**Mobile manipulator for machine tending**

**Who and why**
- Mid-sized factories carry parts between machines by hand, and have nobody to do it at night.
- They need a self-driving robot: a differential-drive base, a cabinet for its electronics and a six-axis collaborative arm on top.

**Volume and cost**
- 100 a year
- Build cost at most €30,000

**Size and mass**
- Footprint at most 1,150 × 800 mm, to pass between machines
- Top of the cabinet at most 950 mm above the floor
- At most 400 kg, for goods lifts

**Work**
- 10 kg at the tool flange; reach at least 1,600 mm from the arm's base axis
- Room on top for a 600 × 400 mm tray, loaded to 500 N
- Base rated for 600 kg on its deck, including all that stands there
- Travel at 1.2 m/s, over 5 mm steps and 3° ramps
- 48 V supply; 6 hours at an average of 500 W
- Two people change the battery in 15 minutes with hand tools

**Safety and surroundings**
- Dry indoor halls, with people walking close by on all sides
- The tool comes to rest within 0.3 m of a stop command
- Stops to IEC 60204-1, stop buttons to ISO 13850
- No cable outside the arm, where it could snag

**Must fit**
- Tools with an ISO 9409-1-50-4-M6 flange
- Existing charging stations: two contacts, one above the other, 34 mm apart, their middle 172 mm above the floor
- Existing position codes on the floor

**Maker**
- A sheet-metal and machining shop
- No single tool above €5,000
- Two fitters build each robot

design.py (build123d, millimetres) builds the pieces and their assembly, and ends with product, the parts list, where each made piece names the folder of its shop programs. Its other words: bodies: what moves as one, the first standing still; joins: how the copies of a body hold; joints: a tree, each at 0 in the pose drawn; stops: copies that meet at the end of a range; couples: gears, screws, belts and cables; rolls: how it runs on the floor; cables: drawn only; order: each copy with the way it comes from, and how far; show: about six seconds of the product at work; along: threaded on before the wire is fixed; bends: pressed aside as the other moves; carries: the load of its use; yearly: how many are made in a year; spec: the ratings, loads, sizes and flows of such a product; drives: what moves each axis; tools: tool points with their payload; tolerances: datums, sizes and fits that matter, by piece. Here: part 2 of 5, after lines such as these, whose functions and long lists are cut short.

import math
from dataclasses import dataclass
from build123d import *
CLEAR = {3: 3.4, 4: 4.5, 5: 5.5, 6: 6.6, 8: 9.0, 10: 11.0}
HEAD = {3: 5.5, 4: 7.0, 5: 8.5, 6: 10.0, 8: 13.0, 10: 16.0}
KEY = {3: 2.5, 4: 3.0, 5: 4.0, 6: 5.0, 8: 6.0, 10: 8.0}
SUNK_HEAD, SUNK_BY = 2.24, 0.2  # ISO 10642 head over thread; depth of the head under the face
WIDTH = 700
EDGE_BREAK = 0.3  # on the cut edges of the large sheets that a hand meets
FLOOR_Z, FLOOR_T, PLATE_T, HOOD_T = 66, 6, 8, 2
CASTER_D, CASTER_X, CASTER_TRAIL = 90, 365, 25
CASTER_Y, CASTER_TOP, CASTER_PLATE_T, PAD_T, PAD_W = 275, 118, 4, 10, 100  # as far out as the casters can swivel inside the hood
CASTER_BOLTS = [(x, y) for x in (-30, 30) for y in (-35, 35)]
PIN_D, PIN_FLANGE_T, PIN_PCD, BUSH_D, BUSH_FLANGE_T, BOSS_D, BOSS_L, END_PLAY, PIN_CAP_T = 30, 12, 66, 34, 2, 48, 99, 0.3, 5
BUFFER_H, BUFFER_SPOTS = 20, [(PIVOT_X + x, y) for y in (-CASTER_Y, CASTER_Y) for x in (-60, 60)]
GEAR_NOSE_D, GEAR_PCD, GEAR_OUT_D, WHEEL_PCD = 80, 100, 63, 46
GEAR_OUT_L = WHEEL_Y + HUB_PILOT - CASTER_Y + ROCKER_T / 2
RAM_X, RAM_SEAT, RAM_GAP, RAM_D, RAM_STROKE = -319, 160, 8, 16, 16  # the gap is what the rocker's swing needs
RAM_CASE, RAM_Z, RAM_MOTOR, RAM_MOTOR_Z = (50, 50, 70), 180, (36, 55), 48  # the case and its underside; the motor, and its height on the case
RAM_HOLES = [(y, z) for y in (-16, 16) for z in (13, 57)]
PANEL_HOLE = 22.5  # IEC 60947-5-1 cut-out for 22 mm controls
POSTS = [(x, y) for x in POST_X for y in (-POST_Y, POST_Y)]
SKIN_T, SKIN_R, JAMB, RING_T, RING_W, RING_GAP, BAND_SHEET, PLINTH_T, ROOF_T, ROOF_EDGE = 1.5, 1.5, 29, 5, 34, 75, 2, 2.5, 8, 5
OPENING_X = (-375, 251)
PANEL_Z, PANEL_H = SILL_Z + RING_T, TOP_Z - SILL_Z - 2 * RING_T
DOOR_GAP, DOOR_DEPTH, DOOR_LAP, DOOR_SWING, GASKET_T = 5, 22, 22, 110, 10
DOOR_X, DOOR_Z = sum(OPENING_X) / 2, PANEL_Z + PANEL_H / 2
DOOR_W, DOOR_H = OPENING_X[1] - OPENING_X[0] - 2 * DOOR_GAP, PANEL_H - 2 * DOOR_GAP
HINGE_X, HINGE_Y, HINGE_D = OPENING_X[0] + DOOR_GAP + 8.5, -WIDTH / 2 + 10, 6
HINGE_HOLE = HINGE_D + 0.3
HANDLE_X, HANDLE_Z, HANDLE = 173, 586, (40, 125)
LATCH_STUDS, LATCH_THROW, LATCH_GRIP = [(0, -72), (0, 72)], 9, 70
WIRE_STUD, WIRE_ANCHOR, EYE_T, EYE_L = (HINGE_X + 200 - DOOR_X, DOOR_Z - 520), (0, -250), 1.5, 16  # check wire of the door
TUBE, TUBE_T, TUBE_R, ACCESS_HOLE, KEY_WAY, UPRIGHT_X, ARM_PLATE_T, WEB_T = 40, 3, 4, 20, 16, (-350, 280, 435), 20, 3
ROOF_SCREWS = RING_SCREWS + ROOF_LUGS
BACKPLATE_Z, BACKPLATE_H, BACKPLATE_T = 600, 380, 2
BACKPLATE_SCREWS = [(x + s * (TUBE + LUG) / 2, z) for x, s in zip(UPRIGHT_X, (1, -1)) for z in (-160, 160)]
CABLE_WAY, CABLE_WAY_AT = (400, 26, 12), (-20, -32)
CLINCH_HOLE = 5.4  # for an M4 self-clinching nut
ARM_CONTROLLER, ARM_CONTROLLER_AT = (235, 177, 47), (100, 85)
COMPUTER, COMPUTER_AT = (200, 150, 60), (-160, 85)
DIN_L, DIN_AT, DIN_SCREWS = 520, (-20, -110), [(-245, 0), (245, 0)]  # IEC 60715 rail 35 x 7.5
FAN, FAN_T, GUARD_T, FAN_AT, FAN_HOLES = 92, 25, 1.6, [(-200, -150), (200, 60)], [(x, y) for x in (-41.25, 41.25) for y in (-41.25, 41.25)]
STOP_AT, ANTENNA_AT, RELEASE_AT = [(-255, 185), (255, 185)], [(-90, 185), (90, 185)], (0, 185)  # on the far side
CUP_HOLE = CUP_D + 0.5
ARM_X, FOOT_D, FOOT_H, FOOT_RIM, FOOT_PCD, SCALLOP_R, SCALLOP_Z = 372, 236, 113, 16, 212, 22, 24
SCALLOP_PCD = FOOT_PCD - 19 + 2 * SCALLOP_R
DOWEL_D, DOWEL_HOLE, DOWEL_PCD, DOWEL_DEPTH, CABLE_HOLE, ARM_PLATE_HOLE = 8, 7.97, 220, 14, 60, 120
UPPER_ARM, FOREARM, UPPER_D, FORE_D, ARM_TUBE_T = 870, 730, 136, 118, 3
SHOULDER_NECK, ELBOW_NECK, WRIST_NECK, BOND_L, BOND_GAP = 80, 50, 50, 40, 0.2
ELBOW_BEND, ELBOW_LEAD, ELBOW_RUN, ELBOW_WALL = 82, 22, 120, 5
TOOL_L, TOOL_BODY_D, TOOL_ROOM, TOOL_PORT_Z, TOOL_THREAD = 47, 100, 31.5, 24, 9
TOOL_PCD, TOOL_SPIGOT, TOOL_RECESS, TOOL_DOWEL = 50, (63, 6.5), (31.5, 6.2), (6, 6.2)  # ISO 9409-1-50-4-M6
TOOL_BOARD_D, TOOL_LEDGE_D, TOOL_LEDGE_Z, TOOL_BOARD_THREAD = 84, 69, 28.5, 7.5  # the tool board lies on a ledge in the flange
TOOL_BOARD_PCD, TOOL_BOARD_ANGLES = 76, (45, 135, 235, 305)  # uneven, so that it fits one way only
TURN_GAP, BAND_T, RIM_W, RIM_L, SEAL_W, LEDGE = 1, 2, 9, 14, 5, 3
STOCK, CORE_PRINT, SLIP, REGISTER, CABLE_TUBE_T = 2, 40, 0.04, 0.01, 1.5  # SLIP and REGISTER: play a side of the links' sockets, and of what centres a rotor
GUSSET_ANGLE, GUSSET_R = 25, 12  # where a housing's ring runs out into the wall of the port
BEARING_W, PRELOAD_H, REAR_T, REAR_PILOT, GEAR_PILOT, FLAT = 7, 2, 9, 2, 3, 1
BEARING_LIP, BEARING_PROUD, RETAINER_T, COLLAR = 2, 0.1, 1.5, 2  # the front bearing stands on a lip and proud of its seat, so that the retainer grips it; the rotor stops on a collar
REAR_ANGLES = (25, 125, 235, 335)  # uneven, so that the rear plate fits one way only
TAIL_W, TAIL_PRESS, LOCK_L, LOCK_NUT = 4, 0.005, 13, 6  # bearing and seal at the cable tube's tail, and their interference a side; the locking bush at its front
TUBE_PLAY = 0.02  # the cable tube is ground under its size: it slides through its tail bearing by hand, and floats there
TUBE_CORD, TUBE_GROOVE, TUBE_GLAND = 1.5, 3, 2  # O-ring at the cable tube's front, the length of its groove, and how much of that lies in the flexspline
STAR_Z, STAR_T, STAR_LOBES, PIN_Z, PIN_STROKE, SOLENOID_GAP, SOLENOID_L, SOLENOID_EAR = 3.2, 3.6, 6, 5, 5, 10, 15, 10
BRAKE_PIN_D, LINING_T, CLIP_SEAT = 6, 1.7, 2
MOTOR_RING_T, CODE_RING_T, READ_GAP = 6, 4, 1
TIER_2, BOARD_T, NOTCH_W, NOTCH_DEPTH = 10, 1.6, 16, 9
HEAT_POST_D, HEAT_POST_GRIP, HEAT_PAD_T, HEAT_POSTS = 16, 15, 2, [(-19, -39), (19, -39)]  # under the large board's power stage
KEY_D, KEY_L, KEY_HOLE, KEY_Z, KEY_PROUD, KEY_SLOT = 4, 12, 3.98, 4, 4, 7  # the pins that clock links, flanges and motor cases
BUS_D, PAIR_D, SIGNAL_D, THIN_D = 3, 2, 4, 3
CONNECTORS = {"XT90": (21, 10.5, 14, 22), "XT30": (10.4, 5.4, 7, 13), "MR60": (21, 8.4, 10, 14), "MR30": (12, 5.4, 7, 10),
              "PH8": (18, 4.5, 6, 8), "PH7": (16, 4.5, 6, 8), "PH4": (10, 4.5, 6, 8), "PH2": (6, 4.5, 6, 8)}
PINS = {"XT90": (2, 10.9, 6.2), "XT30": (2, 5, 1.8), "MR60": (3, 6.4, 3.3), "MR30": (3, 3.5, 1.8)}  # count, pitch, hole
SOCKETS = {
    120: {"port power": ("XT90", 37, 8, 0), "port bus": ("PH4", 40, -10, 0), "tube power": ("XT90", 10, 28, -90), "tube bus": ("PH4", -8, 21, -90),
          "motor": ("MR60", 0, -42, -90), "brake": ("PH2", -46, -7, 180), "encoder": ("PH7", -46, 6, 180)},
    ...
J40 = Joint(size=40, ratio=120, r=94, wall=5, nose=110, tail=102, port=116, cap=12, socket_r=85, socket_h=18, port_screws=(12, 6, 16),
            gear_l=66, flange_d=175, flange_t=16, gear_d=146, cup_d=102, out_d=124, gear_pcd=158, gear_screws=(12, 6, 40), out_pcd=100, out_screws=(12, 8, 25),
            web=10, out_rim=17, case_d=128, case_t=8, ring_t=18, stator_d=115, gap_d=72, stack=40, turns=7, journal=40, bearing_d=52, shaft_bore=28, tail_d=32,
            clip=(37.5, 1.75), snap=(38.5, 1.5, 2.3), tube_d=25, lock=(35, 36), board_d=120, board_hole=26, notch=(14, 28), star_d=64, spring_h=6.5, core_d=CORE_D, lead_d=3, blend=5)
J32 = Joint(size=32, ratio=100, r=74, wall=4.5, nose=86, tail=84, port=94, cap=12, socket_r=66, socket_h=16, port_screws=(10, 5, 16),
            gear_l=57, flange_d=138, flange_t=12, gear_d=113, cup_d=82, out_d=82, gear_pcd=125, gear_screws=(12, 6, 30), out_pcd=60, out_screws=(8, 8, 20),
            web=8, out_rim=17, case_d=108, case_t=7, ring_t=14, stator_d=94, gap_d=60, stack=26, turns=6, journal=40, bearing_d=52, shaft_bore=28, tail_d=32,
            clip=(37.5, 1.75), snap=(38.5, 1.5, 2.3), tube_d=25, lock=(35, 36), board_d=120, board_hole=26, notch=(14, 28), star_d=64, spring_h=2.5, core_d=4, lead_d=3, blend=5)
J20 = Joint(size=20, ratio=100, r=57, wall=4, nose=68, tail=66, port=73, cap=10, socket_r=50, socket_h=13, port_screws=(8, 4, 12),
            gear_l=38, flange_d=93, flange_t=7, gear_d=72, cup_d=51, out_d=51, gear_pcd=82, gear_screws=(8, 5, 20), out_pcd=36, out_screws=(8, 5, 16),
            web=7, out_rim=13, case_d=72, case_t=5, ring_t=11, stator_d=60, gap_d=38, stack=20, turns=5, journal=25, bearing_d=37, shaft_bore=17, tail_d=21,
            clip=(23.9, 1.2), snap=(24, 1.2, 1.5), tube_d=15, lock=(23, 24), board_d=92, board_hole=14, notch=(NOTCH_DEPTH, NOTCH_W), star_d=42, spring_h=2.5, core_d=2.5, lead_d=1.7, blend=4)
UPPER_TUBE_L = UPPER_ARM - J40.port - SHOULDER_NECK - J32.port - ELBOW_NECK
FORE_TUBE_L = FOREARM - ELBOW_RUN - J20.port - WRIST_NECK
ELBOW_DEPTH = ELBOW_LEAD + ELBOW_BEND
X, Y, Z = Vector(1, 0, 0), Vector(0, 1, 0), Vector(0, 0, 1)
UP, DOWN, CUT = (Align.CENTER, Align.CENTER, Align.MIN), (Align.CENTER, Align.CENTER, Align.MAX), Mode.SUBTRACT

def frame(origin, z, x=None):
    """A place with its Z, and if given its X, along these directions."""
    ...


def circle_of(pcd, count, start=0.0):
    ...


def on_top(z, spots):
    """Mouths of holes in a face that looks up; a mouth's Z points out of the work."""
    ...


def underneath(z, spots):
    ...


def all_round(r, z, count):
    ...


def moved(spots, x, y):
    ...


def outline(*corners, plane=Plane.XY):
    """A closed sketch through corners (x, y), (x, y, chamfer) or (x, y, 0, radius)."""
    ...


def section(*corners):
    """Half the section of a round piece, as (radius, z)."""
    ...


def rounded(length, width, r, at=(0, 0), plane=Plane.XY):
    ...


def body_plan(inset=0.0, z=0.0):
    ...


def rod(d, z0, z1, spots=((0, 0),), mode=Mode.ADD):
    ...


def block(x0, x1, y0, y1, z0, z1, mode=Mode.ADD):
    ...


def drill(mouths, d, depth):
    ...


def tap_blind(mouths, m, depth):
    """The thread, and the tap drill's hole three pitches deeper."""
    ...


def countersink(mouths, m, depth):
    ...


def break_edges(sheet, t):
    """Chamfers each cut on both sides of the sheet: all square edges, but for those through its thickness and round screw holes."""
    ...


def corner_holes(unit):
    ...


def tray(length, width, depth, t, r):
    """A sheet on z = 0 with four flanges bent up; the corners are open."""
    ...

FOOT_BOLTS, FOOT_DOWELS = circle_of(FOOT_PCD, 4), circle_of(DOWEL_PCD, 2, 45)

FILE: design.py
def make_side_panel():
    """The far side. Its outer face is z = 0."""
    t, r, a = SKIN_T, SKIN_R, (OPENING_X[1] - OPENING_X[0]) / 2
    with BuildPart() as panel:
        extrude(outline((-a, JAMB), (-a, 0, 0, r + t), (a, 0, 0, r + t), (a, JAMB), (a - t, JAMB), (a - t, t, 0, r), (t - a, t, 0, r), (t - a, JAMB), plane=Plane.XZ),
                PANEL_H / 2, both=True)
        drill(on_top(t, ANTENNA_AT + [RELEASE_AT]), PANEL_HOLE, t)
        drill(on_top(t, STOP_AT), CUP_HOLE, t)
        drill(on_top(t, [h for at in FAN_AT for h in moved(FAN_HOLES, *at)]), CLEAR[4], t)
        with BuildSketch():
            with Locations(*FAN_AT), GridLocations(0, 9, 1, 8):
                SlotOverall(68, 5)
        extrude(amount=t, mode=CUT)
        break_edges(panel, t)
    return panel.part


def make_door_frame():
    with BuildPart() as flat:
        with BuildSketch():
            Rectangle(DOOR_W + 2 * DOOR_GAP + 20, PANEL_H)
            RectangleRounded(DOOR_W - 2 * DOOR_LAP, DOOR_H - 2 * DOOR_LAP, 10, mode=CUT)
        extrude(amount=SKIN_T)
        break_edges(flat, SKIN_T)
    return flat.part


def make_door_gasket():
    """Black foam, which shows in the gap round the door."""
    with BuildPart() as gasket:
        with BuildSketch():
            RectangleRounded(DOOR_W + 2 * DOOR_GAP - 1, PANEL_H - 1, 2)
            RectangleRounded(DOOR_W - 20, DOOR_H - 20, 10, mode=CUT)
        extrude(amount=GASKET_T)
    return gasket.part


def make_door():
    """A folded tray. Its outer face is z = 0, and Y points down."""
    with BuildPart() as door:
        tray(DOOR_W, DOOR_H, DOOR_DEPTH, SKIN_T, SKIN_R)
        chamfer([edge for edge in door.edges().group_by(Axis.Z)[-1] if edge.length > DOOR_DEPTH], EDGE_BREAK)  # the rims of its folds
        handle = (HANDLE_X - DOOR_X, DOOR_Z - HANDLE_Z)
        extrude(rounded(HANDLE[0] + 0.6, HANDLE[1] + 0.6, 3.3, handle), SKIN_T, mode=CUT)
        drill(on_top(SKIN_T, moved(LATCH_STUDS, *handle) + [WIRE_STUD]), 4, SKIN_T)
        drill([frame((HINGE_X - DOOR_X, s * DOOR_H / 2, HINGE_Y + WIDTH / 2), s * Y) for s in (-1, 1)], HINGE_HOLE, SKIN_T)
    return door.part


def make_roof():
    with BuildPart() as roof:
        extrude(body_plan(), ROOF_T)
        fillet(roof.edges().group_by(Axis.Z)[-1], ROOF_EDGE)
        countersink(on_top(ROOF_T, ROOF_SCREWS), 5, ROOF_T)
        drill(on_top(ROOF_T, [(ARM_X, 0)]), CABLE_HOLE, ROOF_T)
        drill(on_top(ROOF_T, POSTS), KEY_WAY, ROOF_T)  # over the post bolts, and plugged
        break_edges(roof, ROOF_T)
        drill(on_top(ROOF_T, moved(FOOT_BOLTS + FOOT_DOWELS, ARM_X, 0)), CLEAR[10], ROOF_T)
    return roof.part


CLINCH_NUTS = moved(corner_holes(ARM_CONTROLLER), *ARM_CONTROLLER_AT) + moved(corner_holes(COMPUTER), *COMPUTER_AT) + moved(DIN_SCREWS, *DIN_AT)


def make_backplate():
    """Its face toward the door is z = 0."""
    with BuildPart() as plate:
        extrude(rounded(UPRIGHT_X[1] - UPRIGHT_X[0] + 30, BACKPLATE_H, 5, (sum(UPRIGHT_X[:2]) / 2, 0)), -BACKPLATE_T)
        drill(on_top(0, BACKPLATE_SCREWS), CLEAR[6], BACKPLATE_T)
        drill(on_top(0, CLINCH_NUTS), CLINCH_HOLE, BACKPLATE_T)
        extrude(rounded(*CABLE_WAY, CABLE_WAY_AT), -BACKPLATE_T, mode=CUT)
    return plate.part


# ---------------------------------------------------------------- arm: links
# A socket's face is z = 0 and the spigot enters it toward +Z. A pin in the spigot runs into a slot at +X, under the band, so that each fits one way only.


def socket_mouths(j):
    return all_round(j.port_r, j.socket_h / 2, j.port_screws[0])


def spigot_mouths(j):
    return all_round(j.socket_r, j.socket_h / 2, j.port_screws[0])


def socket_bore(j, place):
    with Locations(place):
        Cylinder(j.socket_r + SLIP, j.socket_h, align=UP, mode=CUT)
        Cone(j.socket_r + SLIP + 0.5, j.socket_r + SLIP, 0.5, align=UP, mode=CUT)


def socket_holes(j, place):
    countersink([place * m for m in socket_mouths(j)], j.port_screws[1], j.port_r - j.socket_r + 1)
    with Locations(place * Pos(j.socket_r - 1, 0, 0)):
        Box(j.r - j.socket_r + 2, KEY_D + SLIP, KEY_SLOT, align=(Align.MIN, Align.CENTER, Align.MIN), mode=CUT)


def key_mouth(j):
    return frame((j.socket_r, 0, KEY_Z), X)


def bond_mouth(tube_d, z, side):
    """For the pin that clocks a bonded end in its tube; it lies on the far side."""
    return frame((side * tube_d / 2, 0, z), side * X)


FOOT_SOCKET = frame((0, 0, FOOT_H), -Z)


def foot_section():
    j, r, band = J40, FOOT_D / 2, FOOT_H - J40.socket_h
    return section((88, 0, 1), (r, 0, 0.5), (r, FOOT_RIM, 0, 10), (j.r, band - 3, 0, 10), (j.r, band), (j.port_r, band), (j.port_r, FOOT_H),
                   (j.socket_r + SLIP, FOOT_H, 0.5), (j.socket_r + SLIP, band), (j.socket_r - LEDGE, band), (j.socket_r - LEDGE, band - 8), (88, band - 20))


def make_foot():
    with BuildPart() as foot:
        revolve(foot_section(), Axis.Z)
        rod(2 * SCALLOP_R, SCALLOP_Z, FOOT_H, circle_of(SCALLOP_PCD, 4), CUT)
        drill(on_top(SCALLOP_Z, FOOT_BOLTS), CLEAR[10], SCALLOP_Z)
        drill(underneath(0, FOOT_DOWELS[:1]), DOWEL_D + SLIP, DOWEL_DEPTH)
        with BuildSketch():
            SlotCenterPoint(circle_of(DOWEL_PCD + 16, 2, 45)[1], circle_of(DOWEL_PCD - 2, 2, 45)[1], DOWEL_D + SLIP)
        extrude(amount=DOWEL_DEPTH, mode=CUT)
        socket_holes(J40, FOOT_SOCKET)
    return foot.part


def fitting_section(j, tube_d, neck, *flare):
    """A spigot for the port, a flare down to the tube, and a spigot that is bonded into the tube."""
    bond = tube_d / 2 - ARM_TUBE_T - BOND_GAP
    bore = j.socket_r - j.port_screws[2] + j.port_r - j.socket_r - 1
    waist = min(bore, bond - 4)
    inside = [(bore, -8), (waist, -8 - 2 * (bore - waist))] if bore > waist else [(bore, -4), (bond - 4, -4 - (bond - 4 - bore))]
    return section((bore, j.socket_h, 0.5), *inside, (bond - 4, -neck - BOND_L, 0.5), (bond, -neck - BOND_L, 1), (bond, -neck), (tube_d / 2, -neck), *flare,
                   (j.r, -0.3, 0.3), (j.socket_r, -0.3), (j.socket_r, j.socket_h, 0.5))


def shoulder_fitting_section():
    return fitting_section(J40, UPPER_D, SHOULDER_NECK, (UPPER_D / 2 + 3, -36, 0, 16), (J40.r, -22, 0, 14))


def elbow_fitting_section():
    return fitting_section(J32, UPPER_D, ELBOW_NECK, (J32.r, -6, 0, 20))


def wrist_fitting_section():
    return fitting_section(J20, FORE_D, WRIST_NECK, (J20.r, -6))


SHOULDER_BOND, ELBOW_BOND = (bond_mouth(UPPER_D, -neck - BOND_L / 2, -1) for neck in (SHOULDER_NECK, ELBOW_NECK))
WRIST_BOND = bond_mouth(FORE_D, -WRIST_NECK - BOND_L / 2, 1)
UPPER_BONDS = [bond_mouth(UPPER_D, z, -1) for z in (BOND_L / 2, UPPER_TUBE_L - BOND_L / 2)]
FORE_BONDS = [bond_mouth(FORE_D, z, 1) for z in (BOND_L / 2, FORE_TUBE_L - BOND_L / 2)]


def fitting(j, half, bond):
    with BuildPart() as end:
        revolve(half, Axis.Z)
        drill(spigot_mouths(j), j.port_screws[1], j.port_screws[2])
        drill([key_mouth(j), bond], KEY_HOLE, KEY_L + 2)
    return end.part


def make_shoulder_fitting():
    return fitting(J40, shoulder_fitting_section(), SHOULDER_BOND)


def make_elbow_fitting():
    return fitting(J32, elbow_fitting_section(), ELBOW_BOND)


def make_wrist_fitting():
    return fitting(J20, wrist_fitting_section(), WRIST_BOND)


def round_tube(d, wall, length, pins=()):
    with BuildPart() as tube:
        rod(d, 0, length)
        rod(d - 2 * wall, 0, length, mode=CUT)
        for mouth in pins:
            drill([mouth], KEY_HOLE, KEY_L)
    return tube.part


def make_upper_arm_tube():
    return round_tube(UPPER_D, ARM_TUBE_T, UPPER_TUBE_L, UPPER_BONDS)


def make_forearm_tube():
    return round_tube(FORE_D, ARM_TUBE_T, FORE_TUBE_L, FORE_BONDS)


ELBOW_END = frame((ELBOW_RUN, 0, ELBOW_DEPTH), X, -Z)
ELBOW_BORE = FORE_D / 2 - ARM_TUBE_T - 5


def elbow_bend(r0, r1):
    """A quarter turn from the socket to the forearm that narrows as it goes."""
    steps = 8
    with BuildPart() as bend:
        for k in range(steps + 1):
            a, s = math.pi / 2 * k / steps, k / steps
            at = (ELBOW_BEND * (1 - math.cos(a)), 0, ELBOW_LEAD + ELBOW_BEND * math.sin(a))
            with BuildSketch(Plane(at, (math.cos(a), 0, -math.sin(a)), (math.sin(a), 0, math.cos(a)))):
                Circle(r0 + (r1 - r0) * s * s * (3 - 2 * s))
        loft()
    return bend.part


def elbow_skin(stock=0):
    with BuildPart() as skin:
        add(elbow_bend(J32.port_r, FORE_D / 2))
        rod(2 * J32.port_r, -stock, ELBOW_LEAD)
        with Locations(ELBOW_END * Pos(0, 0, ELBOW_BEND - ELBOW_RUN)):
            Cylinder(FORE_D / 2, ELBOW_RUN - ELBOW_BEND + BOND_L + stock, align=UP)
    return skin.part


def elbow_core():
    j, wide, narrow = J32, J32.port_r - ELBOW_WALL, FORE_D / 2 - ELBOW_WALL
    start = ELBOW_BEND - ELBOW_RUN
    with BuildPart() as core:
        add(elbow_bend(wide, narrow))
        revolve(section((0, -CORE_PRINT), (j.socket_r - LEDGE, -CORE_PRINT), (j.socket_r - LEDGE, j.socket_h + 2), (wide, ELBOW_LEAD), (0, ELBOW_LEAD)), Axis.Z)
        revolve(outline((0, start), (narrow, start), (ELBOW_BORE, -10), (ELBOW_BORE, BOND_L + CORE_PRINT), (0, BOND_L + CORE_PRINT), plane=Plane(ELBOW_END * Plane.XZ.location)),
                Axis(ELBOW_END))
    return core.part


def make_elbow():
    with BuildPart() as elbow:
        add(elbow_skin())
        add(elbow_core(), mode=CUT)
        socket_bore(J32, Pos())
        socket_holes(J32, Pos())
        bond = FORE_D / 2 - ARM_TUBE_T - BOND_GAP
        revolve(outline((bond, 0), (FORE_D, 0), (FORE_D, BOND_L), (bond - 1, BOND_L), (bond, BOND_L - 1), plane=Plane(ELBOW_END * Plane.XZ.location)), Axis(ELBOW_END), mode=CUT)
        drill([ELBOW_END * FORE_BONDS[0]], KEY_HOLE, KEY_L)
    return elbow.part


TOOL_SOCKET, TOOL_BOARD = frame((0, TOOL_BODY_D / 2, TOOL_PORT_Z), Y), frame((0, 0, TOOL_LEDGE_Z), -Z, X)
TOOL_BOARD_SCREWS = [circle_of(TOOL_BOARD_PCD, 1, angle)[0] for angle in TOOL_BOARD_ANGLES]
TOOL_BOARD_MOUTHS = [TOOL_BOARD * mouth for mouth in on_top(0, TOOL_BOARD_SCREWS)]


def tool_flange_section():
    j, r, face = J20, TOOL_BODY_D / 2, TOOL_L - TOOL_SPIGOT[1]
    spigot, recess, ledge = TOOL_SPIGOT[0] / 2, TOOL_RECESS[0] / 2, TOOL_LEDGE_D / 2
    return section((0, TOOL_ROOM), (ledge, TOOL_ROOM, 0, 1), (ledge, TOOL_LEDGE_Z), (r - 6, TOOL_LEDGE_Z, 0, 1), (r - 6, j.socket_h),
                   (j.socket_r + SLIP, j.socket_h), (j.socket_r + SLIP, 0, 0.5), (j.port_r, 0),
                   (j.port_r, j.socket_h + 5, 2), (r, j.socket_h + 5), (r, face, 3), (spigot, face), (spigot, TOOL_L, 1), (recess, TOOL_L, 1),
                   (recess, TOOL_L - TOOL_RECESS[1]), (0, TOOL_L - TOOL_RECESS[1]))


def make_tool_flange():
    """The tool face is ISO 9409-1-50-4-M6."""
    with BuildPart() as flange:
        revolve(tool_flange_section(), Axis.Z)
        tap_blind(on_top(TOOL_L, circle_of(TOOL_PCD, 4, 45)), 6, TOOL_THREAD)
        drill(on_top(TOOL_L, circle_of(TOOL_PCD, 1)), *TOOL_DOWEL)
        drill([TOOL_SOCKET], 8, 7)  # for the M8 tool socket
        tap_blind(TOOL_BOARD_MOUTHS, 3, TOOL_BOARD_THREAD)
        socket_holes(J20, Pos())
    return flange.part


def make_tool_board():
    """Stands between the tool and the arm: the arm's bus ends here. Its parts look toward the joint."""
    with BuildPart() as board:
        rod(TOOL_BOARD_D, 0, BOARD_T)
        drill(on_top(BOARD_T, TOOL_BOARD_SCREWS), 3.2, BOARD_T)
    return board.part


# ---------------------------------------------------------------- arm: joints; only housings, caps and bands show


def port_of(j):
    return frame((j.port, 0, 0), -X, Z)


def cap_spots(j):
    return circle_of(2 * j.r - RIM_W, 4, 45)


def housing_skin(j, stock=0):
    with BuildPart() as skin:
        with Locations((0, 0, -j.tail - stock)):
            Cylinder(j.r, j.tail + j.nose + 2 * stock, align=UP, rotation=(0, 0, 180))
        with Locations(frame((0, 0, 0), X, Z)):
            Cylinder(j.port_r, j.port + stock, align=UP)
        fillet([e for e in skin.edges() if e.geom_type not in (GeomType.LINE, GeomType.CIRCLE)], j.blend)
    return skin.part


def ring_plan(j, reach):
    """The ring that carries motor and reducer. In the two larger sizes, gussets lead its load into the wall of the port"""
    branch = j.port_r - j.wall
    with BuildSketch(Plane.XY.offset(j.seat_z - j.ring_t)) as plan:
        Circle(j.r_in - 1)
        if j is not J20:
            Polygon((0, branch - reach * math.tan(math.radians(GUSSET_ANGLE))), (reach, branch), (0, j.r), align=None)
            mirror(about=Plane.XZ)
            fillet([v for v in plan.vertices() if 1 < abs(v.Y) < branch - 1], GUSSET_R)
    return plan.sketch


def housing_core(j, port_pad=(0, 0), rim_pad=(0, 0)):
    """The sand core: both bores with their stock and prints, less the ring that carries motor and reducer.
    A pad is more stock in the port or the rear rim, at -Y and at +Y: that ring is then cast thicker toward its riser, and milled to size."""
    front, ring, rim = j.r_in - STOCK, j.case_d / 2 - STOCK, j.rim_r - STOCK
    ring_top, ring_bottom = j.seat_z + STOCK, j.seat_z - j.ring_t
    branch, neck, step = j.port_r - j.wall, j.socket_r - LEDGE, j.port - j.socket_h - 3
    with BuildPart() as core:
        revolve(outline((0, 0), (0, branch), (step - 4, branch, 0, 3), (step + 4, 2 * neck - branch), (step + 4, 0), plane=Plane.XZ), Axis.X)
        with Locations(frame((step - 4, (port_pad[0] - port_pad[1]) / 2, 0), X, Z)):
            Cylinder(neck - sum(port_pad) / 2, j.port + CORE_PRINT - step + 4, align=UP)
        extrude(ring_plan(j, step - 6), ring_top - ring_bottom, dir=Z, mode=CUT)
        revolve(outline((0, j.nose + CORE_PRINT), (-front, j.nose + CORE_PRINT), (-front, ring_top, 0, 2), (-ring, ring_top), (-ring, ring_bottom), (-j.r_in, ring_bottom, 0, 3),
                        (-j.r_in, RIM_L + 6 - j.tail), (j.r_in - 2 * rim, RIM_L - 6 - j.tail), (0, RIM_L - 6 - j.tail), plane=Plane.XZ), Axis.Z)
        rod(2 * rim - sum(rim_pad), -j.tail - CORE_PRINT, RIM_L + 6 - j.tail, [(0, (rim_pad[0] - rim_pad[1]) / 2)])
    return core.part


def housing(j):
    count, m, _ = j.gear_screws
    seal, pilot = j.nose - SEAL_W, j.case_d / 2 + SLIP
    with BuildPart() as part:
        add(housing_skin(j))
        add(housing_core(j), mode=CUT)
        revolve(outline((0, j.nose), (-j.seal_r - 0.5, j.nose), (-j.seal_r, j.nose - 0.5), (-j.seal_r, seal), (-j.r_in, seal), (-j.r_in, j.seat_z),
                        (-pilot, j.seat_z), (-pilot, j.seat_z - j.ring_t - 1), (0, j.seat_z - j.ring_t - 1), plane=Plane.XZ), Axis.Z, mode=CUT)
        rod(2 * j.rim_r, -j.tail, RIM_L + 6 - j.tail, mode=CUT)
        socket_bore(j, port_of(j))
        socket_holes(j, port_of(j))
        drill(on_top(j.seat_z, circle_of(j.gear_pcd, count, 180 / count)), m, j.ring_t)
        drill(on_top(j.seat_z, circle_of(j.gear_pcd, 1)), KEY_D + 0.2, j.ring_t)  # for the motor case's pin
        tap_blind(underneath(-j.tail, cap_spots(j)), 3, 8)
    return part.part


def motor_case_section(j):
    r, seat, stator, lip = j.case_d / 2, j.bearing_d / 2, j.stator_d / 2 + 0.05, j.bearing_d / 2 - 2
    return section((seat, j.gear_z - GEAR_PILOT, 0.3), (j.pilot_r + REGISTER, j.gear_z - GEAR_PILOT), (j.pilot_r + REGISTER, j.gear_z, 0.5), (j.flange_d / 2 - 1, j.gear_z, 0.5),
                   (j.flange_d / 2 - 1, j.seat_z, 0.5), (r, j.seat_z), (r, j.rim_z, 0.5), (stator, j.rim_z, 0.5), (stator, j.iron_z), (stator - 1.5, j.iron_z),
                   (stator - 1.5, j.wall_z), (lip, j.wall_z, 0.3), (lip, j.bearing_z), (seat, j.bearing_z))


def rear_screws(j):
    return [circle_of(j.rear_pcd, 1, angle)[0] for angle in REAR_ANGLES]


def retainer_screws(j):
    return circle_of(j.retainer_pcd, 4, 45)


def motor_case(j):
    count, m, _ = j.gear_screws
    with BuildPart() as case:
        revolve(motor_case_section(j), Axis.Z)
        drill(on_top(j.gear_z, circle_of(j.gear_pcd, count, 180 / count)), CLEAR[m], j.case_t)
        drill(on_top(j.gear_z, circle_of(j.gear_pcd, 1)), KEY_HOLE, j.case_t)
        tap_blind(underneath(j.rim_z, rear_screws(j)), 3, 9)
        drill(on_top(j.gear_z - GEAR_PILOT, retainer_screws(j)), 3, BEARING_LIP + BEARING_W)
    return case.part


def bearing_retainer(j):
    """Clamps the front bearing's outer ring on its lip. With the shaft's shoulder and the snap ring, that bearing takes the reducer's thrust both ways."""
    with BuildPart() as plate:
        rod(j.retainer_pcd + 6.6, 0, RETAINER_T)
        rod(j.bearing_d - 4, 0, RETAINER_T, mode=CUT)
        drill(on_top(RETAINER_T, retainer_screws(j)), CLEAR[3], RETAINER_T)
    return plate.part


def rear_plate_section(j):
    """Its rear face is z = 0."""
    pilot, seat, top = j.stator_d / 2 + 0.05 - REGISTER, j.bearing_d / 2, REAR_T + REAR_PILOT
    floor = top - BEARING_W - PRELOAD_H
    return section((seat - 2, 0, 0.3), (j.rear_r, 0, 0.5), (j.rear_r, REAR_T, 0.5), (pilot, REAR_T), (pilot, top, 0.5), (seat, top, 0.5), (seat, floor), (seat - 2, floor))


def solenoid_spots(j):
    return [(j.solenoid_x - SOLENOID_L / 2, s * SOLENOID_EAR) for s in (-1, 1)]


def rear_threads(j):
    return circle_of(j.post_pcd, 4, 45) + solenoid_spots(j) + [(x, -y) for x, y in HEAT_POSTS if j is not J20]


def rear_plate(j):
    with BuildPart() as plate:
        revolve(rear_plate_section(j), Axis.Z)
        countersink(underneath(0, rear_screws(j)), 3, REAR_T)
        drill(underneath(0, rear_threads(j)), 3, REAR_T + REAR_PILOT)
        drill(underneath(0, [(0, j.lead_r)]), j.lead_hole, REAR_T + REAR_PILOT)
        if j is not J40:  # the smaller housings leave no room for the cables to pass outside the plate
            extrude(rounded(30, NOTCH_W, 4, (j.case_d / 2 + 16, 0)), REAR_T, mode=CUT)
    return plate.part


def shaft_steps(j):
    """Along the rotor shaft: rear end, end of the rear flat, rear and front bearing shoulders, wave generator's shoulder, front end."""
    return j.rear_z - j.tier_1 + READ_GAP, j.rear_z, j.rim_z + REAR_PILOT, j.bearing_z, j.gear_z + 1, j.gear_z + 1 + j.wave_l


def shaft_grooves(j):
    """For the brake's circlip and the front bearing's snap ring: from, to and root radius."""
    rear, front = j.rear_z - j.motor_ring_z - CLIP_SEAT, j.bearing_z + BEARING_W
    return (rear - j.clip[1] - 0.1, rear, j.clip[0] / 2), (front, front + j.snap[1] + 0.1, j.snap[0] / 2)


def rotor_shaft_section(j, stock=0):
    a, _, c, d, e, f = shaft_steps(j)
    tail, bore, journal, seat = j.tail_d / 2 - TAIL_PRESS, j.shaft_bore / 2, j.journal / 2 + stock, j.rotor_seat / 2
    collar = [(seat + stock, j.iron_z), (seat + COLLAR, j.iron_z), (seat + COLLAR, j.wall_z - 1, 0.5), (seat, j.wall_z - 1)]
    return section((bore, a + 2 * TAIL_W), (tail, a + 2 * TAIL_W), (tail, a, 0.3), (journal, a, 0.5 + stock), (journal, c), (seat + stock, c, 0.3 + stock), *collar, (seat, d),
                   (journal, d), (journal, e, 0.3 + stock), (j.end_r + stock, e), (j.end_r + stock, f, 0.5 + stock), (bore, f, 0.3))


def rotor_shaft(j):
    a, b, *_, e, f = shaft_steps(j)
    with BuildPart() as shaft:
        revolve(rotor_shaft_section(j), Axis.Z)
        for start, end, root in shaft_grooves(j):
            revolve(section((root, start), (j.journal, start), (j.journal, end), (root, end)), Axis.Z, mode=CUT)
        block(j.end_r - FLAT, j.journal, -j.journal, j.journal, e, f, CUT)  # the flat that drives the wave generator
        block(j.journal / 2 - FLAT, j.journal, -j.journal, j.journal, a, b, CUT)  # the flat that drives the brake's linings and the code ring
    return shaft.part


def flatted_bore(r, z0, z1, play):
    with BuildSketch(Plane.XY.offset(z0)) as bore:
        Circle(r + play)
        with Locations((r - FLAT + play, 0)):
            Rectangle(10, 2 * r, align=(Align.MIN, Align.CENTER), mode=CUT)
    extrude(bore.sketch, z1 - z0, mode=CUT)


def star_bore(j):
    return j.journal + 0.2


def brake_star(j, stock=0, face_stock=0):
    """Is pressed between two linings by a spring, and slips there if the pin falls in at speed."""
    r = j.star_d / 2
    with BuildPart() as star:
        with BuildSketch(Plane.XY.offset(-face_stock)) as lobes:
            Circle(r - PIN_STROKE - 0.5)
            with PolarLocations(r - 4, STAR_LOBES, 180 / STAR_LOBES):
                RectangleRounded(8, 6, 1.5)
            fillet([v for v in lobes.vertices() if abs(Vector(v).length - (r - PIN_STROKE - 0.5)) < 0.01 and abs(v.Y) > 0.01], 1)
        extrude(amount=STAR_T + 2 * face_stock)
        rod(star_bore(j) - 2 * stock, -face_stock, STAR_T + face_stock, mode=CUT)
    return star.part


def heat_post(j):
    """Leads the power stage's heat into the rear plate."""
    length = j.heat_post_l
    with BuildPart() as post:
        rod(HEAT_POST_D, 0, length)
        drill(on_top(length, [(0, 0)]), CLEAR[3], length)
        drill(on_top(length, [(0, 0)]), HEAD[3] + 0.5, length - HEAT_POST_GRIP)
    return post.part


def output_flange_section(j):
    """The reducer's output face is z = 0."""
    r, pilot, bore, skirt = j.socket_r, j.out_d / 2 + REGISTER, j.lock[0] / 2, -TURN_GAP - SEAL_W - 1
    return section((bore, 0, 0.5), (pilot, 0), (pilot, -2, 0.5), (r - 4, -2), (r - 4, skirt), (r, skirt, 1), (r, j.socket_h, 0.5), (r - j.out_rim, j.socket_h, 0.5),
                   (r - j.out_rim, j.web, 0, 1), (bore, j.web, 0.5))


def radial_depth(j):
    return j.port_screws[2] - j.port_r + j.socket_r + 2


def output_flange(j):
    count, m, _ = j.out_screws
    with BuildPart() as flange:
        revolve(output_flange_section(j), Axis.Z)
        drill(on_top(j.web, circle_of(j.out_pcd, count)), CLEAR[m], j.web)
        tap_blind(spigot_mouths(j), j.port_screws[1], radial_depth(j))
        drill([key_mouth(j)], KEY_HOLE, KEY_L - KEY_PROUD + 1)
    return flange.part


def cable_tube_length(j):
    return j.out_z + LOCK_L + LOCK_NUT - j.tube_z


def tube_groove(j):
    """From and to, for the O-ring that keeps the reducer's grease from the slit of the locking bush. The bush pushes it into the flexspline's bore, and backs it"""
    start = j.out_z - TUBE_GLAND - j.tube_z
    return start, start + TUBE_GROOVE


def cable_tube(j):
    """Ground outside, for the bearing and the seal at its tail. It is greased, and slid through them and its locking bush until a feeler gauge sets the code ring's gap."""
    start, end = tube_groove(j)
    with BuildPart() as tube:
        add(round_tube(j.ground_d, CABLE_TUBE_T - TUBE_PLAY / 2, cable_tube_length(j)))
        add(ring(j.tube_d, j.groove_d, start, end), mode=CUT)
    return tube.part


def cap(j):
    lip = j.rim_r - 0.25
    with BuildPart() as lid:
        revolve(section((0, j.cap), (j.r, j.cap, 0, j.cap - 4), (j.r, 0), (lip, 0), (lip, -3, 0.5), (lip - 2, -3), (lip - 2, j.cap - 2.5, 0, 3), (0, j.cap - 2.5)), Axis.Z)
        drill(on_top(j.cap, cap_spots(j)), CLEAR[3], j.cap)
        drill(on_top(j.cap, cap_spots(j)), HEAD[3] + 0.7, j.cap - 3.5)
    return lid.part


def band_width(j):
    return j.socket_h - 2


def band(j):
    """A rubber strip that is wrapped over the radial screws."""
    return round_tube(2 * j.r, BAND_T, band_width(j))


def board_blank(j):
    r = j.board_d / 2
    with BuildPart() as board:
        with BuildSketch():
            Circle(r)
            Circle(j.board_hole / 2, mode=CUT)
            with PolarLocations(r, 2, 180, 180):  # notches for brake and encoder leads, and for the motor's
                RectangleRounded(2 * NOTCH_DEPTH, NOTCH_W, 3, mode=CUT)
            with Locations((r, 0)):
                RectangleRounded(2 * j.notch[0], j.notch[1], 3, mode=CUT)
        extrude(amount=BOARD_T)
        drill(on_top(BOARD_T, circle_of(j.post_pcd, 4, 45)), 3.2, BOARD_T)
    return board.part


def drive_board(j):
    with BuildPart() as board:
        add(board_blank(j))
        for kind, x, y, side in SOCKETS[j.board_d].values():
            if kind in PINS:
                count, pitch, hole = PINS[kind]
                drill([Pos(x, y, BOARD_T) * Rot(0, 0, side) * Pos(0, (k - (count - 1) / 2) * pitch) for k in range(count)], hole, BOARD_T)
    return board.part


def make_housing_40():
    return housing(J40)


def make_housing_32():
    return housing(J32)


def make_housing_20():
    return housing(J20)


def make_motor_case_40():
    return motor_case(J40)


def make_motor_case_32():
    return motor_case(J32)


def make_motor_case_20():
    return motor_case(J20)


def make_rear_plate_40():
    return rear_plate(J40)


def make_rear_plate_32():
    return rear_plate(J32)


def make_rear_plate_20():
    return rear_plate(J20)


def make_rotor_shaft_40():
    return rotor_shaft(J40)


def make_rotor_shaft_32():
    return rotor_shaft(J32)


def make_rotor_shaft_20():
    return rotor_shaft(J20)


def make_output_flange_40():
    return output_flange(J40)


def make_output_flange_32():
    return output_flange(J32)


def make_output_flange_20():
    return output_flange(J20)


def make_cable_tube_40():
    return cable_tube(J40)


def make_cable_tube_32():
    return cable_tube(J32)


def make_cable_tube_20():
    return cable_tube(J20)


def make_cap_40():
    return cap(J40)


def make_cap_32():
    return cap(J32)


def make_cap_20():
    return cap(J20)


def make_band_40():
    return band(J40)


def make_band_32():
    return band(J32)


def make_band_20():
    return band(J20)


def make_heat_post():
    return heat_post(J32)


def make_long_heat_post():
    return heat_post(J40)


def make_large_bearing_retainer():
    return bearing_retainer(J40)


def make_small_bearing_retainer():
    return bearing_retainer(J20)


def make_large_brake_star():
    return brake_star(J40)


def make_small_brake_star():
    return brake_star(J20)


def make_large_drive_board():
    return drive_board(J40)


def make_small_drive_board():
    return drive_board(J20)


# ---------------------------------------------------------------- bought parts


def hexagon(across, z0, z1, mode=Mode.ADD):
    with BuildSketch(Plane.XY.offset(z0)) as flats:
        RegularPolygon(across / 2, 6, major_radius=False)
    extrude(flats.sketch, z1 - z0, mode=mode)


def cap_screw(m, length):
    with BuildPart() as screw:
        revolve(section((0, -length), (m / 2, -length, m / 14), (m / 2, 0), (HEAD[m] / 2, 0), (HEAD[m] / 2, m, m / 12), (0, m)), Axis.Z)
        hexagon(KEY[m], 0.45 * m, m, CUT)
    return screw.part


def sunk_screw(m, length):
    r = SUNK_HEAD * m / 2
    with BuildPart() as screw:
        revolve(section((0, -length), (m / 2, -length, m / 10), (m / 2, m / 2 - r), (r, 0), (0, 0)), Axis.Z)
        hexagon(0.62 * m, -0.4 * m, 0, CUT)
    return screw.part


def button_screw(m, length):
    with BuildPart() as screw:
        revolve(section((0, -length), (m / 2, -length, m / 9), (m / 2, 0), (0.95 * m, 0), (0.95 * m, 0.1 * m), (0.8 * m, 0.3 * m), (0.4 * m, 0.55 * m), (0, 0.55 * m)), Axis.Z)
        hexagon(0.62 * m, 0.2 * m, m, CUT)
    return screw.part


def ring(outer, inner, z0, z1):
    with BuildPart() as part:
        rod(outer, z0, z1)
        rod(inner, z0, z1, mode=CUT)
    return part.part

def turned(*corners):
    with BuildPart() as part:
        revolve(section(*corners), Axis.Z)
    return part.part


def nut(m, across, high):
    with BuildPart() as part:
        hexagon(across, 0, high)
        rod(m, 0, high, mode=CUT)
    return part.part


def standoff(length):
    with BuildPart() as post:
        hexagon(5, 0, length)
        rod(3, -6, 0)
        drill(on_top(length, [(0, 0)]), 3, 7)
    return post.part


def widening(j, play):
    """The step from the cup out to the larger bearing of a hat-type reducer."""
    z = j.gear_l * 0.72 - 10 - play
    return [(j.cup_d / 2 + play, z), (j.out_d / 2 + play, z)] if j.out_d > j.cup_d else []


def reducer_ring(j):
    """Circular spline and the outer ring of the crossed roller bearing; the motor case's face is z = 0."""
    count, m, _ = j.gear_screws
    bore, top, race = j.out_d / 2 + 0.3, j.gear_l - 4, j.gear_l * 0.72
    with BuildPart() as part:
        revolve(section((j.cup_d / 2 + 0.3, 0.5 - GEAR_PILOT), (j.pilot_r, 0.5 - GEAR_PILOT), (j.pilot_r, 0), (j.flange_d / 2, 0), (j.flange_d / 2, j.flange_t), (j.gear_d / 2, j.flange_t),
                        (j.gear_d / 2, top, 1), (bore, top), (bore, race + 4), (bore + 4, race), (bore, race - 4), *reversed(widening(j, 0.3))), Axis.Z)
        drill(on_top(j.flange_t, circle_of(j.gear_pcd, count, 180 / count)), CLEAR[m], j.flange_t)
    return part.part


def output_depth(j):
    return j.out_screws[2] - j.web + 2


def reducer_output(j):
    """Flexspline cup and the inner ring of the crossed roller bearing."""
    cup, r, race, floor = j.cup_d / 2, j.out_d / 2, j.gear_l * 0.72, j.gear_l - output_depth(j) - 3
    with BuildPart() as part:
        revolve(section((cup - 1, 0), (cup, 0), *widening(j, 0), (r, race - 4), (r + 4, race), (r, race + 4), (r, j.gear_l, 0.5), (j.tube_d / 2 + 1, j.gear_l),
                        (j.tube_d / 2 + 1, floor), (cup - 1, floor)), Axis.Z)
        drill(on_top(j.gear_l, circle_of(j.out_pcd, j.out_screws[0])), j.out_screws[1], output_depth(j))
    return part.part


def wave_generator(j):
    with BuildPart() as part:
        rod(j.journal + 8, 1, 1 + j.wave_l)
        rod(j.cup_d - 2.4, 1, j.wave_l - 4)
        flatted_bore(j.end_r, 1, 1 + j.wave_l, REGISTER)
    return part.part


def stator(j):
    r, gap, low = j.stator_d / 2, j.gap_d / 2 + 0.3, -j.stack
    return turned((gap, 0), (gap + 1.5, 0), (gap + 1.5, j.turns, 0, 2), (r - 2.5, j.turns, 0, 2), (r - 2.5, 0), (r, 0), (r, low), (r - 2.5, low),
                  (r - 2.5, low - j.turns, 0, 2), (gap + 1.5, low - j.turns, 0, 2), (gap + 1.5, low), (gap, low))


def rotor(j):
    return ring(j.gap_d - 0.6, j.rotor_seat + 0.06, -j.stack, 0)


def inner_ring(j):
    r, middle = j.journal / 2 + 1.9, BEARING_W / 2
    return turned((j.journal / 2, 0), (r, 0), (r, middle - 1.5), (r + 1.5, middle), (r, middle + 1.5), (r, BEARING_W), (j.journal / 2, BEARING_W))


def outer_ring(j):
    r, gap, middle = j.bearing_d / 2, j.journal / 2 + 2, BEARING_W / 2
    return turned((gap, 0.3), (r - 2, 0.3), (r - 2, 0), (r, 0), (r, BEARING_W), (r - 2, BEARING_W), (r - 2, BEARING_W - 0.3), (gap, BEARING_W - 0.3),
                  (gap, middle + 1.5), (gap + 1.5, middle), (gap, middle - 1.5))


def tail_inner_ring(j):
    r, middle = j.tube_d / 2 + 1.2, TAIL_W / 2
    return turned((j.tube_d / 2, 0), (r, 0), (r, middle - 0.8), (r + 0.8, middle), (r, middle + 0.8), (r, TAIL_W), (j.tube_d / 2, TAIL_W))


def tail_outer_ring(j):
    r, gap, middle = j.tail_d / 2, j.tube_d / 2 + 1.3, TAIL_W / 2
    return turned((gap, 0), (r, 0), (r, TAIL_W), (gap, TAIL_W), (gap, middle + 0.8), (gap + 0.8, middle), (gap, middle - 0.8))


def tail_seal(j):
    """Keeps the reducer's grease from brake, encoders and board. Its back touches the bearing's outer ring only."""
    r, lip = j.tail_d / 2, j.tube_d / 2 - 0.15
    return turned((r, 0), (r, TAIL_W), (r - 0.8, TAIL_W), (r - 0.8, 1), (lip + 1.9, 1), (lip + 0.7, 3), (lip, 3), (lip, 2.4), (lip + 1.8, 0))


def locking_bush(j):
    """Its nut draws a slit cone shut on the tube and open in the flange; the cone is not drawn."""
    with BuildPart() as bush:
        rod(j.lock[0] + 0.04, 0, LOCK_L)
        hexagon(j.lock[1], LOCK_L, LOCK_L + LOCK_NUT)
        rod(j.ground_d - 0.04, 0, LOCK_L + LOCK_NUT, mode=CUT)
    return bush.part


def wave_spring(outer, inner, t, high, waves=3, layers=1):
    """Drawn a tenth into each of the faces that it presses on. The turns of a crest-to-crest spring are drawn as closed layers."""
    pitch = (high + 0.2 - t / 5) / layers
    rise = (pitch - 0.8 * t) / 2
    with BuildPart() as spring:
        for n in range(layers):
            inset = n % 2 / 5
            rims = [Edge.make_spline([(x, y, n * pitch + rise * (1 + math.cos(math.pi * (k / 4 + n))) - 0.1) for k, (x, y) in enumerate(circle_of(d, 8 * waves))], periodic=True)
                    for d in (outer - inset, inner + inset)]
            add(Solid.extrude(Face.make_surface_from_curves(*rims), t * Z))
    return spring.part


def preload_spring(j):
    return wave_spring(j.bearing_d - 0.4, j.bearing_d - 5, 0.4, PRELOAD_H)


def brake_spring(use):
    j, t, waves, layers, *_ = BRAKE_SPRINGS[use]
    return wave_spring(j.lining_d - 1, j.journal + 0.6, t, j.spring_h, waves, layers)


SPACER_L = REAR_T + REAR_PILOT - BEARING_W + STAR_Z - LINING_T


def brake_spacer(j):
    return ring(j.journal + 3.8, j.journal + 0.1, 0, SPACER_L)


def brake_lining(j):
    with BuildPart() as washer:
        rod(j.lining_d, 0, LINING_T)
        flatted_bore(j.journal / 2, 0, LINING_T, 0.05)
    return washer.part


def circlip(j):
    """Its eyes are left off."""
    groove, t = j.clip
    with BuildPart() as clip:
        add(ring(j.journal + 7, groove, 0, t))
        block(0, j.journal, -2, 2, 0, t, CUT)
    return clip.part


def snap_ring(j):
    groove, t, wide = j.snap
    with BuildPart() as clip:
        add(ring(groove + 2 * wide, groove, 0, t))
        block(0, j.journal, -1.5, 1.5, 0, t, CUT)
    return clip.part


def lead_bush(j):
    r, top = j.lead_hole / 2, REAR_T + REAR_PILOT
    with BuildPart() as bush:
        revolve(section((r - 1, -1), (r + 1, -1), (r + 1, 0), (r, 0), (r, top), (r + 0.35, top), (r - 0.3, top + 0.8), (r - 1, top + 0.8)), Axis.Z)
        block(-0.6, 0.6, -r - 1, r + 1, 1, top + 1, CUT)
    return bush.part


def strand_spots(j):
    """Plus, minus and bus in the cable tube, seen on the board."""
    return circle_of(j.tube_d / 2 - 2, 3, -30)


def cable_grip(j):
    """Slit rubber bush in the middle of the board: the loose cores twist beyond it, and not at their plugs."""
    r = j.board_hole / 2
    with BuildPart() as grip:
        revolve(section((0, -1), (r + 1, -1), (r + 1, 0), (r, 0), (r, BOARD_T), (r + 1, BOARD_T), (r + 1, BOARD_T + 1), (0, BOARD_T + 1)), Axis.Z)
        for (x, y), d in zip(strand_spots(j), (j.core_d, j.core_d, BUS_D)):
            rod(d, -1, BOARD_T + 1, [(x, y)], CUT)
            with Locations(frame((x, y, -1), Z, (x, y, 0))):
                Box(r + 2, 0.4, BOARD_T + 2, align=(Align.MIN, Align.CENTER, Align.MIN), mode=CUT)
    return grip.part


def make_solenoid():
    """Its nose is x = 0; the plunger leaves toward +X."""
    with BuildPart() as body:
        block(-SOLENOID_L, 0, -6, 6, 0, 2 * PIN_Z)
        block(-SOLENOID_L / 2 - 3.5, -SOLENOID_L / 2 + 3.5, -SOLENOID_EAR - 3.5, SOLENOID_EAR + 3.5, 0, 2)
        drill(on_top(2, [(-SOLENOID_L / 2, s * SOLENOID_EAR) for s in (-1, 1)]), CLEAR[3], 2)
        with Locations(frame((0, 0, PIN_Z), X)):
            Cylinder(4.5, SOLENOID_GAP - 1, align=UP)  # guides the pin up to the star
        drill([frame((SOLENOID_GAP, 0, PIN_Z), X)], BRAKE_PIN_D + 0.1, SOLENOID_GAP + 3)
        drill([frame((-3, 0, PIN_Z), X)], BRAKE_PIN_D + 2.1, 5 + PIN_STROKE)
    return body.part


def make_brake_pin():
    back, tip, r = -8 - PIN_STROKE, SOLENOID_GAP - 0.6, BRAKE_PIN_D / 2
    return turned((0, back), (r + 1, back), (r + 1, back + 5), (r, back + 5), (r, tip, 0.5), (0, tip))


def motor_code_ring(j):
    """The brake's spring presses it against the circlip, which lies sunk in it."""
    with BuildPart() as part:
        rod(j.code_d, 0, MOTOR_RING_T)
        rod(j.journal + 12, CLIP_SEAT, MOTOR_RING_T, mode=CUT)
        flatted_bore(j.journal / 2, 0, CLIP_SEAT, REGISTER)
    return part.part


def output_code_ring(j):
    return ring(j.code_d, j.tube_d + 2 * REGISTER, 0, CODE_RING_T)


def encoder_reader(j):
    with BuildPart() as reader:
        with BuildSketch():
            Circle(j.code_d / 2 + 1)
            for angle in (45, 135):
                SlotCenterToCenter(j.post_pcd, 8, rotation=angle)
            Circle(j.tube_d / 2 + 1.5, mode=CUT)
        extrude(amount=BOARD_T)
        drill(on_top(BOARD_T, circle_of(j.post_pcd, 4, 45)), 3.2, BOARD_T)
    return reader.part


def shaft_seal(j):
    r, lip = j.seal_r, j.socket_r - 0.2
    return turned((r, 0), (r, SEAL_W), (lip + 1, SEAL_W), (lip, SEAL_W - 2), (lip, SEAL_W - 3), (lip + 1.5, SEAL_W - 3), (lip + 2, SEAL_W - 1.5), (r - 1.2, SEAL_W - 1.5), (r - 1.2, 0))


def board_socket(kind):
    """Its cavity has one corner cut off, as a key. The lead comes from +X."""
    length, depth, high, _ = CONNECTORS[kind]
    with BuildPart() as socket:
        extrude(rounded(depth, length, 0.5), high)
        extrude(keyed_nose(kind), high - 1, mode=CUT)
    return socket.part


def keyed_nose(kind):
    x, y = CONNECTORS[kind][1] / 2 - 0.7, CONNECTORS[kind][0] / 2 - 0.7
    return outline((-x, -y), (x, -y), (x, y, 0.6 * x), (-x, y), plane=Plane.XY.offset(1))


def angled_plug(kind):
    length, depth, high, entry = CONNECTORS[kind]
    with BuildPart() as plug:
        extrude(rounded(depth, length, 0.8, plane=Plane.XY.offset(high)), entry + 0.45 * depth - high)
        extrude(keyed_nose(kind), high - 1)
    return plug.part


def make_tool_socket():
    return turned((0, -7), (4, -7), (4, 0), (5, 0), (5, 1.5), (4, 1.5), (4, 4), (2.8, 4), (2.8, 0), (0, 0))


def make_gearmotor():
    """Its mounting face is z = 0."""
    with BuildPart() as case:
        extrude(rounded(80, 80, 12, plane=Plane.XY.offset(-45)), -141)
        block(-14, 14, 40, 50, -182, -138)
        rod(90, -45, -12)
        rod(116, -12, 0)
        rod(GEAR_NOSE_D, 0, GEAR_OUT_L - 7)
        rod(GEAR_OUT_D + 0.2, GEAR_OUT_L - 30, GEAR_OUT_L, mode=CUT)
        drill(on_top(0, circle_of(GEAR_PCD, 6)), 6, 12)
    return case.part


def make_gearmotor_output():
    with BuildPart() as flange:
        rod(GEAR_OUT_D, GEAR_OUT_L - 29.9, GEAR_OUT_L)
        drill(on_top(GEAR_OUT_L, circle_of(WHEEL_PCD, 6)), 8, 16)
    return flange.part


def make_caster_plate():
    with BuildPart() as plate:
        extrude(rounded(82, 92, 8), -CASTER_PLATE_T)
        revolve(section((0, 0), (28, 0), (28, -13.9), (8, -13.9), (8, -22.1), (12, -22.1), (12, -25), (0, -25)), Axis.Z)
        drill(on_top(0, CASTER_BOLTS), CLEAR[8], CASTER_PLATE_T)
    return plate.part


def make_caster_fork():
    x, z = CASTER_TRAIL, CASTER_D / 2 - CASTER_TOP
    with BuildPart() as fork:
        extrude(outline((-27, -14), (27, -14), (x + 22, z - 20, 0, 16), (-12, z - 20, 0, 20), (-27, -50, 0, 20), plane=Plane.XZ), 22, both=True)
        block(-50, 80, -17, 17, -22, -CASTER_TOP, CUT)
        rod(60, -22, -14)
        rod(16.2, -22, -14, mode=CUT)
        with Locations(frame((x, 0, z), Y)):
            Cylinder(6, 44)
            Cylinder(8, 48)
            Cylinder(9, 34, mode=CUT)
            Cylinder(6, 34)
    return fork.part


def make_caster_wheel():
    r = CASTER_D / 2
    return turned((6.1, -16.8), (14, -16.8), (14, -12), (30, -12), (32, -16), (r, -16, 0, 4), (r, 16, 0, 4), (32, 16), (30, 12), (14, 12), (14, 16.8), (6.1, 16.8))


def make_rocker_bush():
    r, t = BUSH_D / 2 + 0.03, BUSH_FLANGE_T  # s7, for a bore H7
    return turned((PIN_D / 2 + 0.03, -22), (r, -22, 0.5), (r, 0), (21, 0), (21, t), (PIN_D / 2 + 0.03, t, 1))


def make_buffer():
    return turned((0, -FLOOR_T), (3, -FLOOR_T), (3, 0), (12.5, 0), (12.5, BUFFER_H, 0, 5), (0, BUFFER_H))


RAM_MOUTHS = [frame((-RAM_CASE[0] / 2, y, z), -X) for y, z in RAM_HOLES]
RAM_COLLAR = (RAM_D + 6, 28, 34)  # diameter, from and to, with the ram drawn in


def make_rocker_lock():
    """The ram leaves its underside at the origin. Motor, worm and screw are not drawn inside."""
    (length, width, high), (collar, start, end) = RAM_CASE, RAM_COLLAR
    with BuildPart() as case:
        extrude(rounded(length, width, 4), high)
        with Locations(frame((length / 2, 0, RAM_MOTOR_Z), X)):
            Cylinder(RAM_MOTOR[0] / 2, RAM_MOTOR[1], align=UP)
        rod(RAM_D + 0.2, 0, end, mode=CUT)
        rod(collar + 0.2, start - RAM_STROKE, end, mode=CUT)
        drill(RAM_MOUTHS, 6, 10)
    return case.part


def make_lock_ram():
    tip, r, (collar, start, end) = RAM_SEAT + RAM_GAP - RAM_Z, RAM_D / 2, RAM_COLLAR
    return turned((0, tip), (r, tip, 0, 3), (r, start), (collar / 2, start), (collar / 2, end), (0, end))


def make_static_strap():
    """Its end trails on the floor."""
    with BuildPart() as strap:
        extrude(outline((12, 0), (-15, 0, 0, 5), (-25, 2 - FLOOR_Z, 0, 12), (-70, 2 - FLOOR_Z), (-70, -FLOOR_Z), (-23.3, -FLOOR_Z, 0, 14), (-13.3, -2, 0, 3), (12, -2), plane=Plane.XZ), 12, both=True)
        drill(on_top(0, [(0, 0)]), CLEAR[5], 2)
    return strap.part
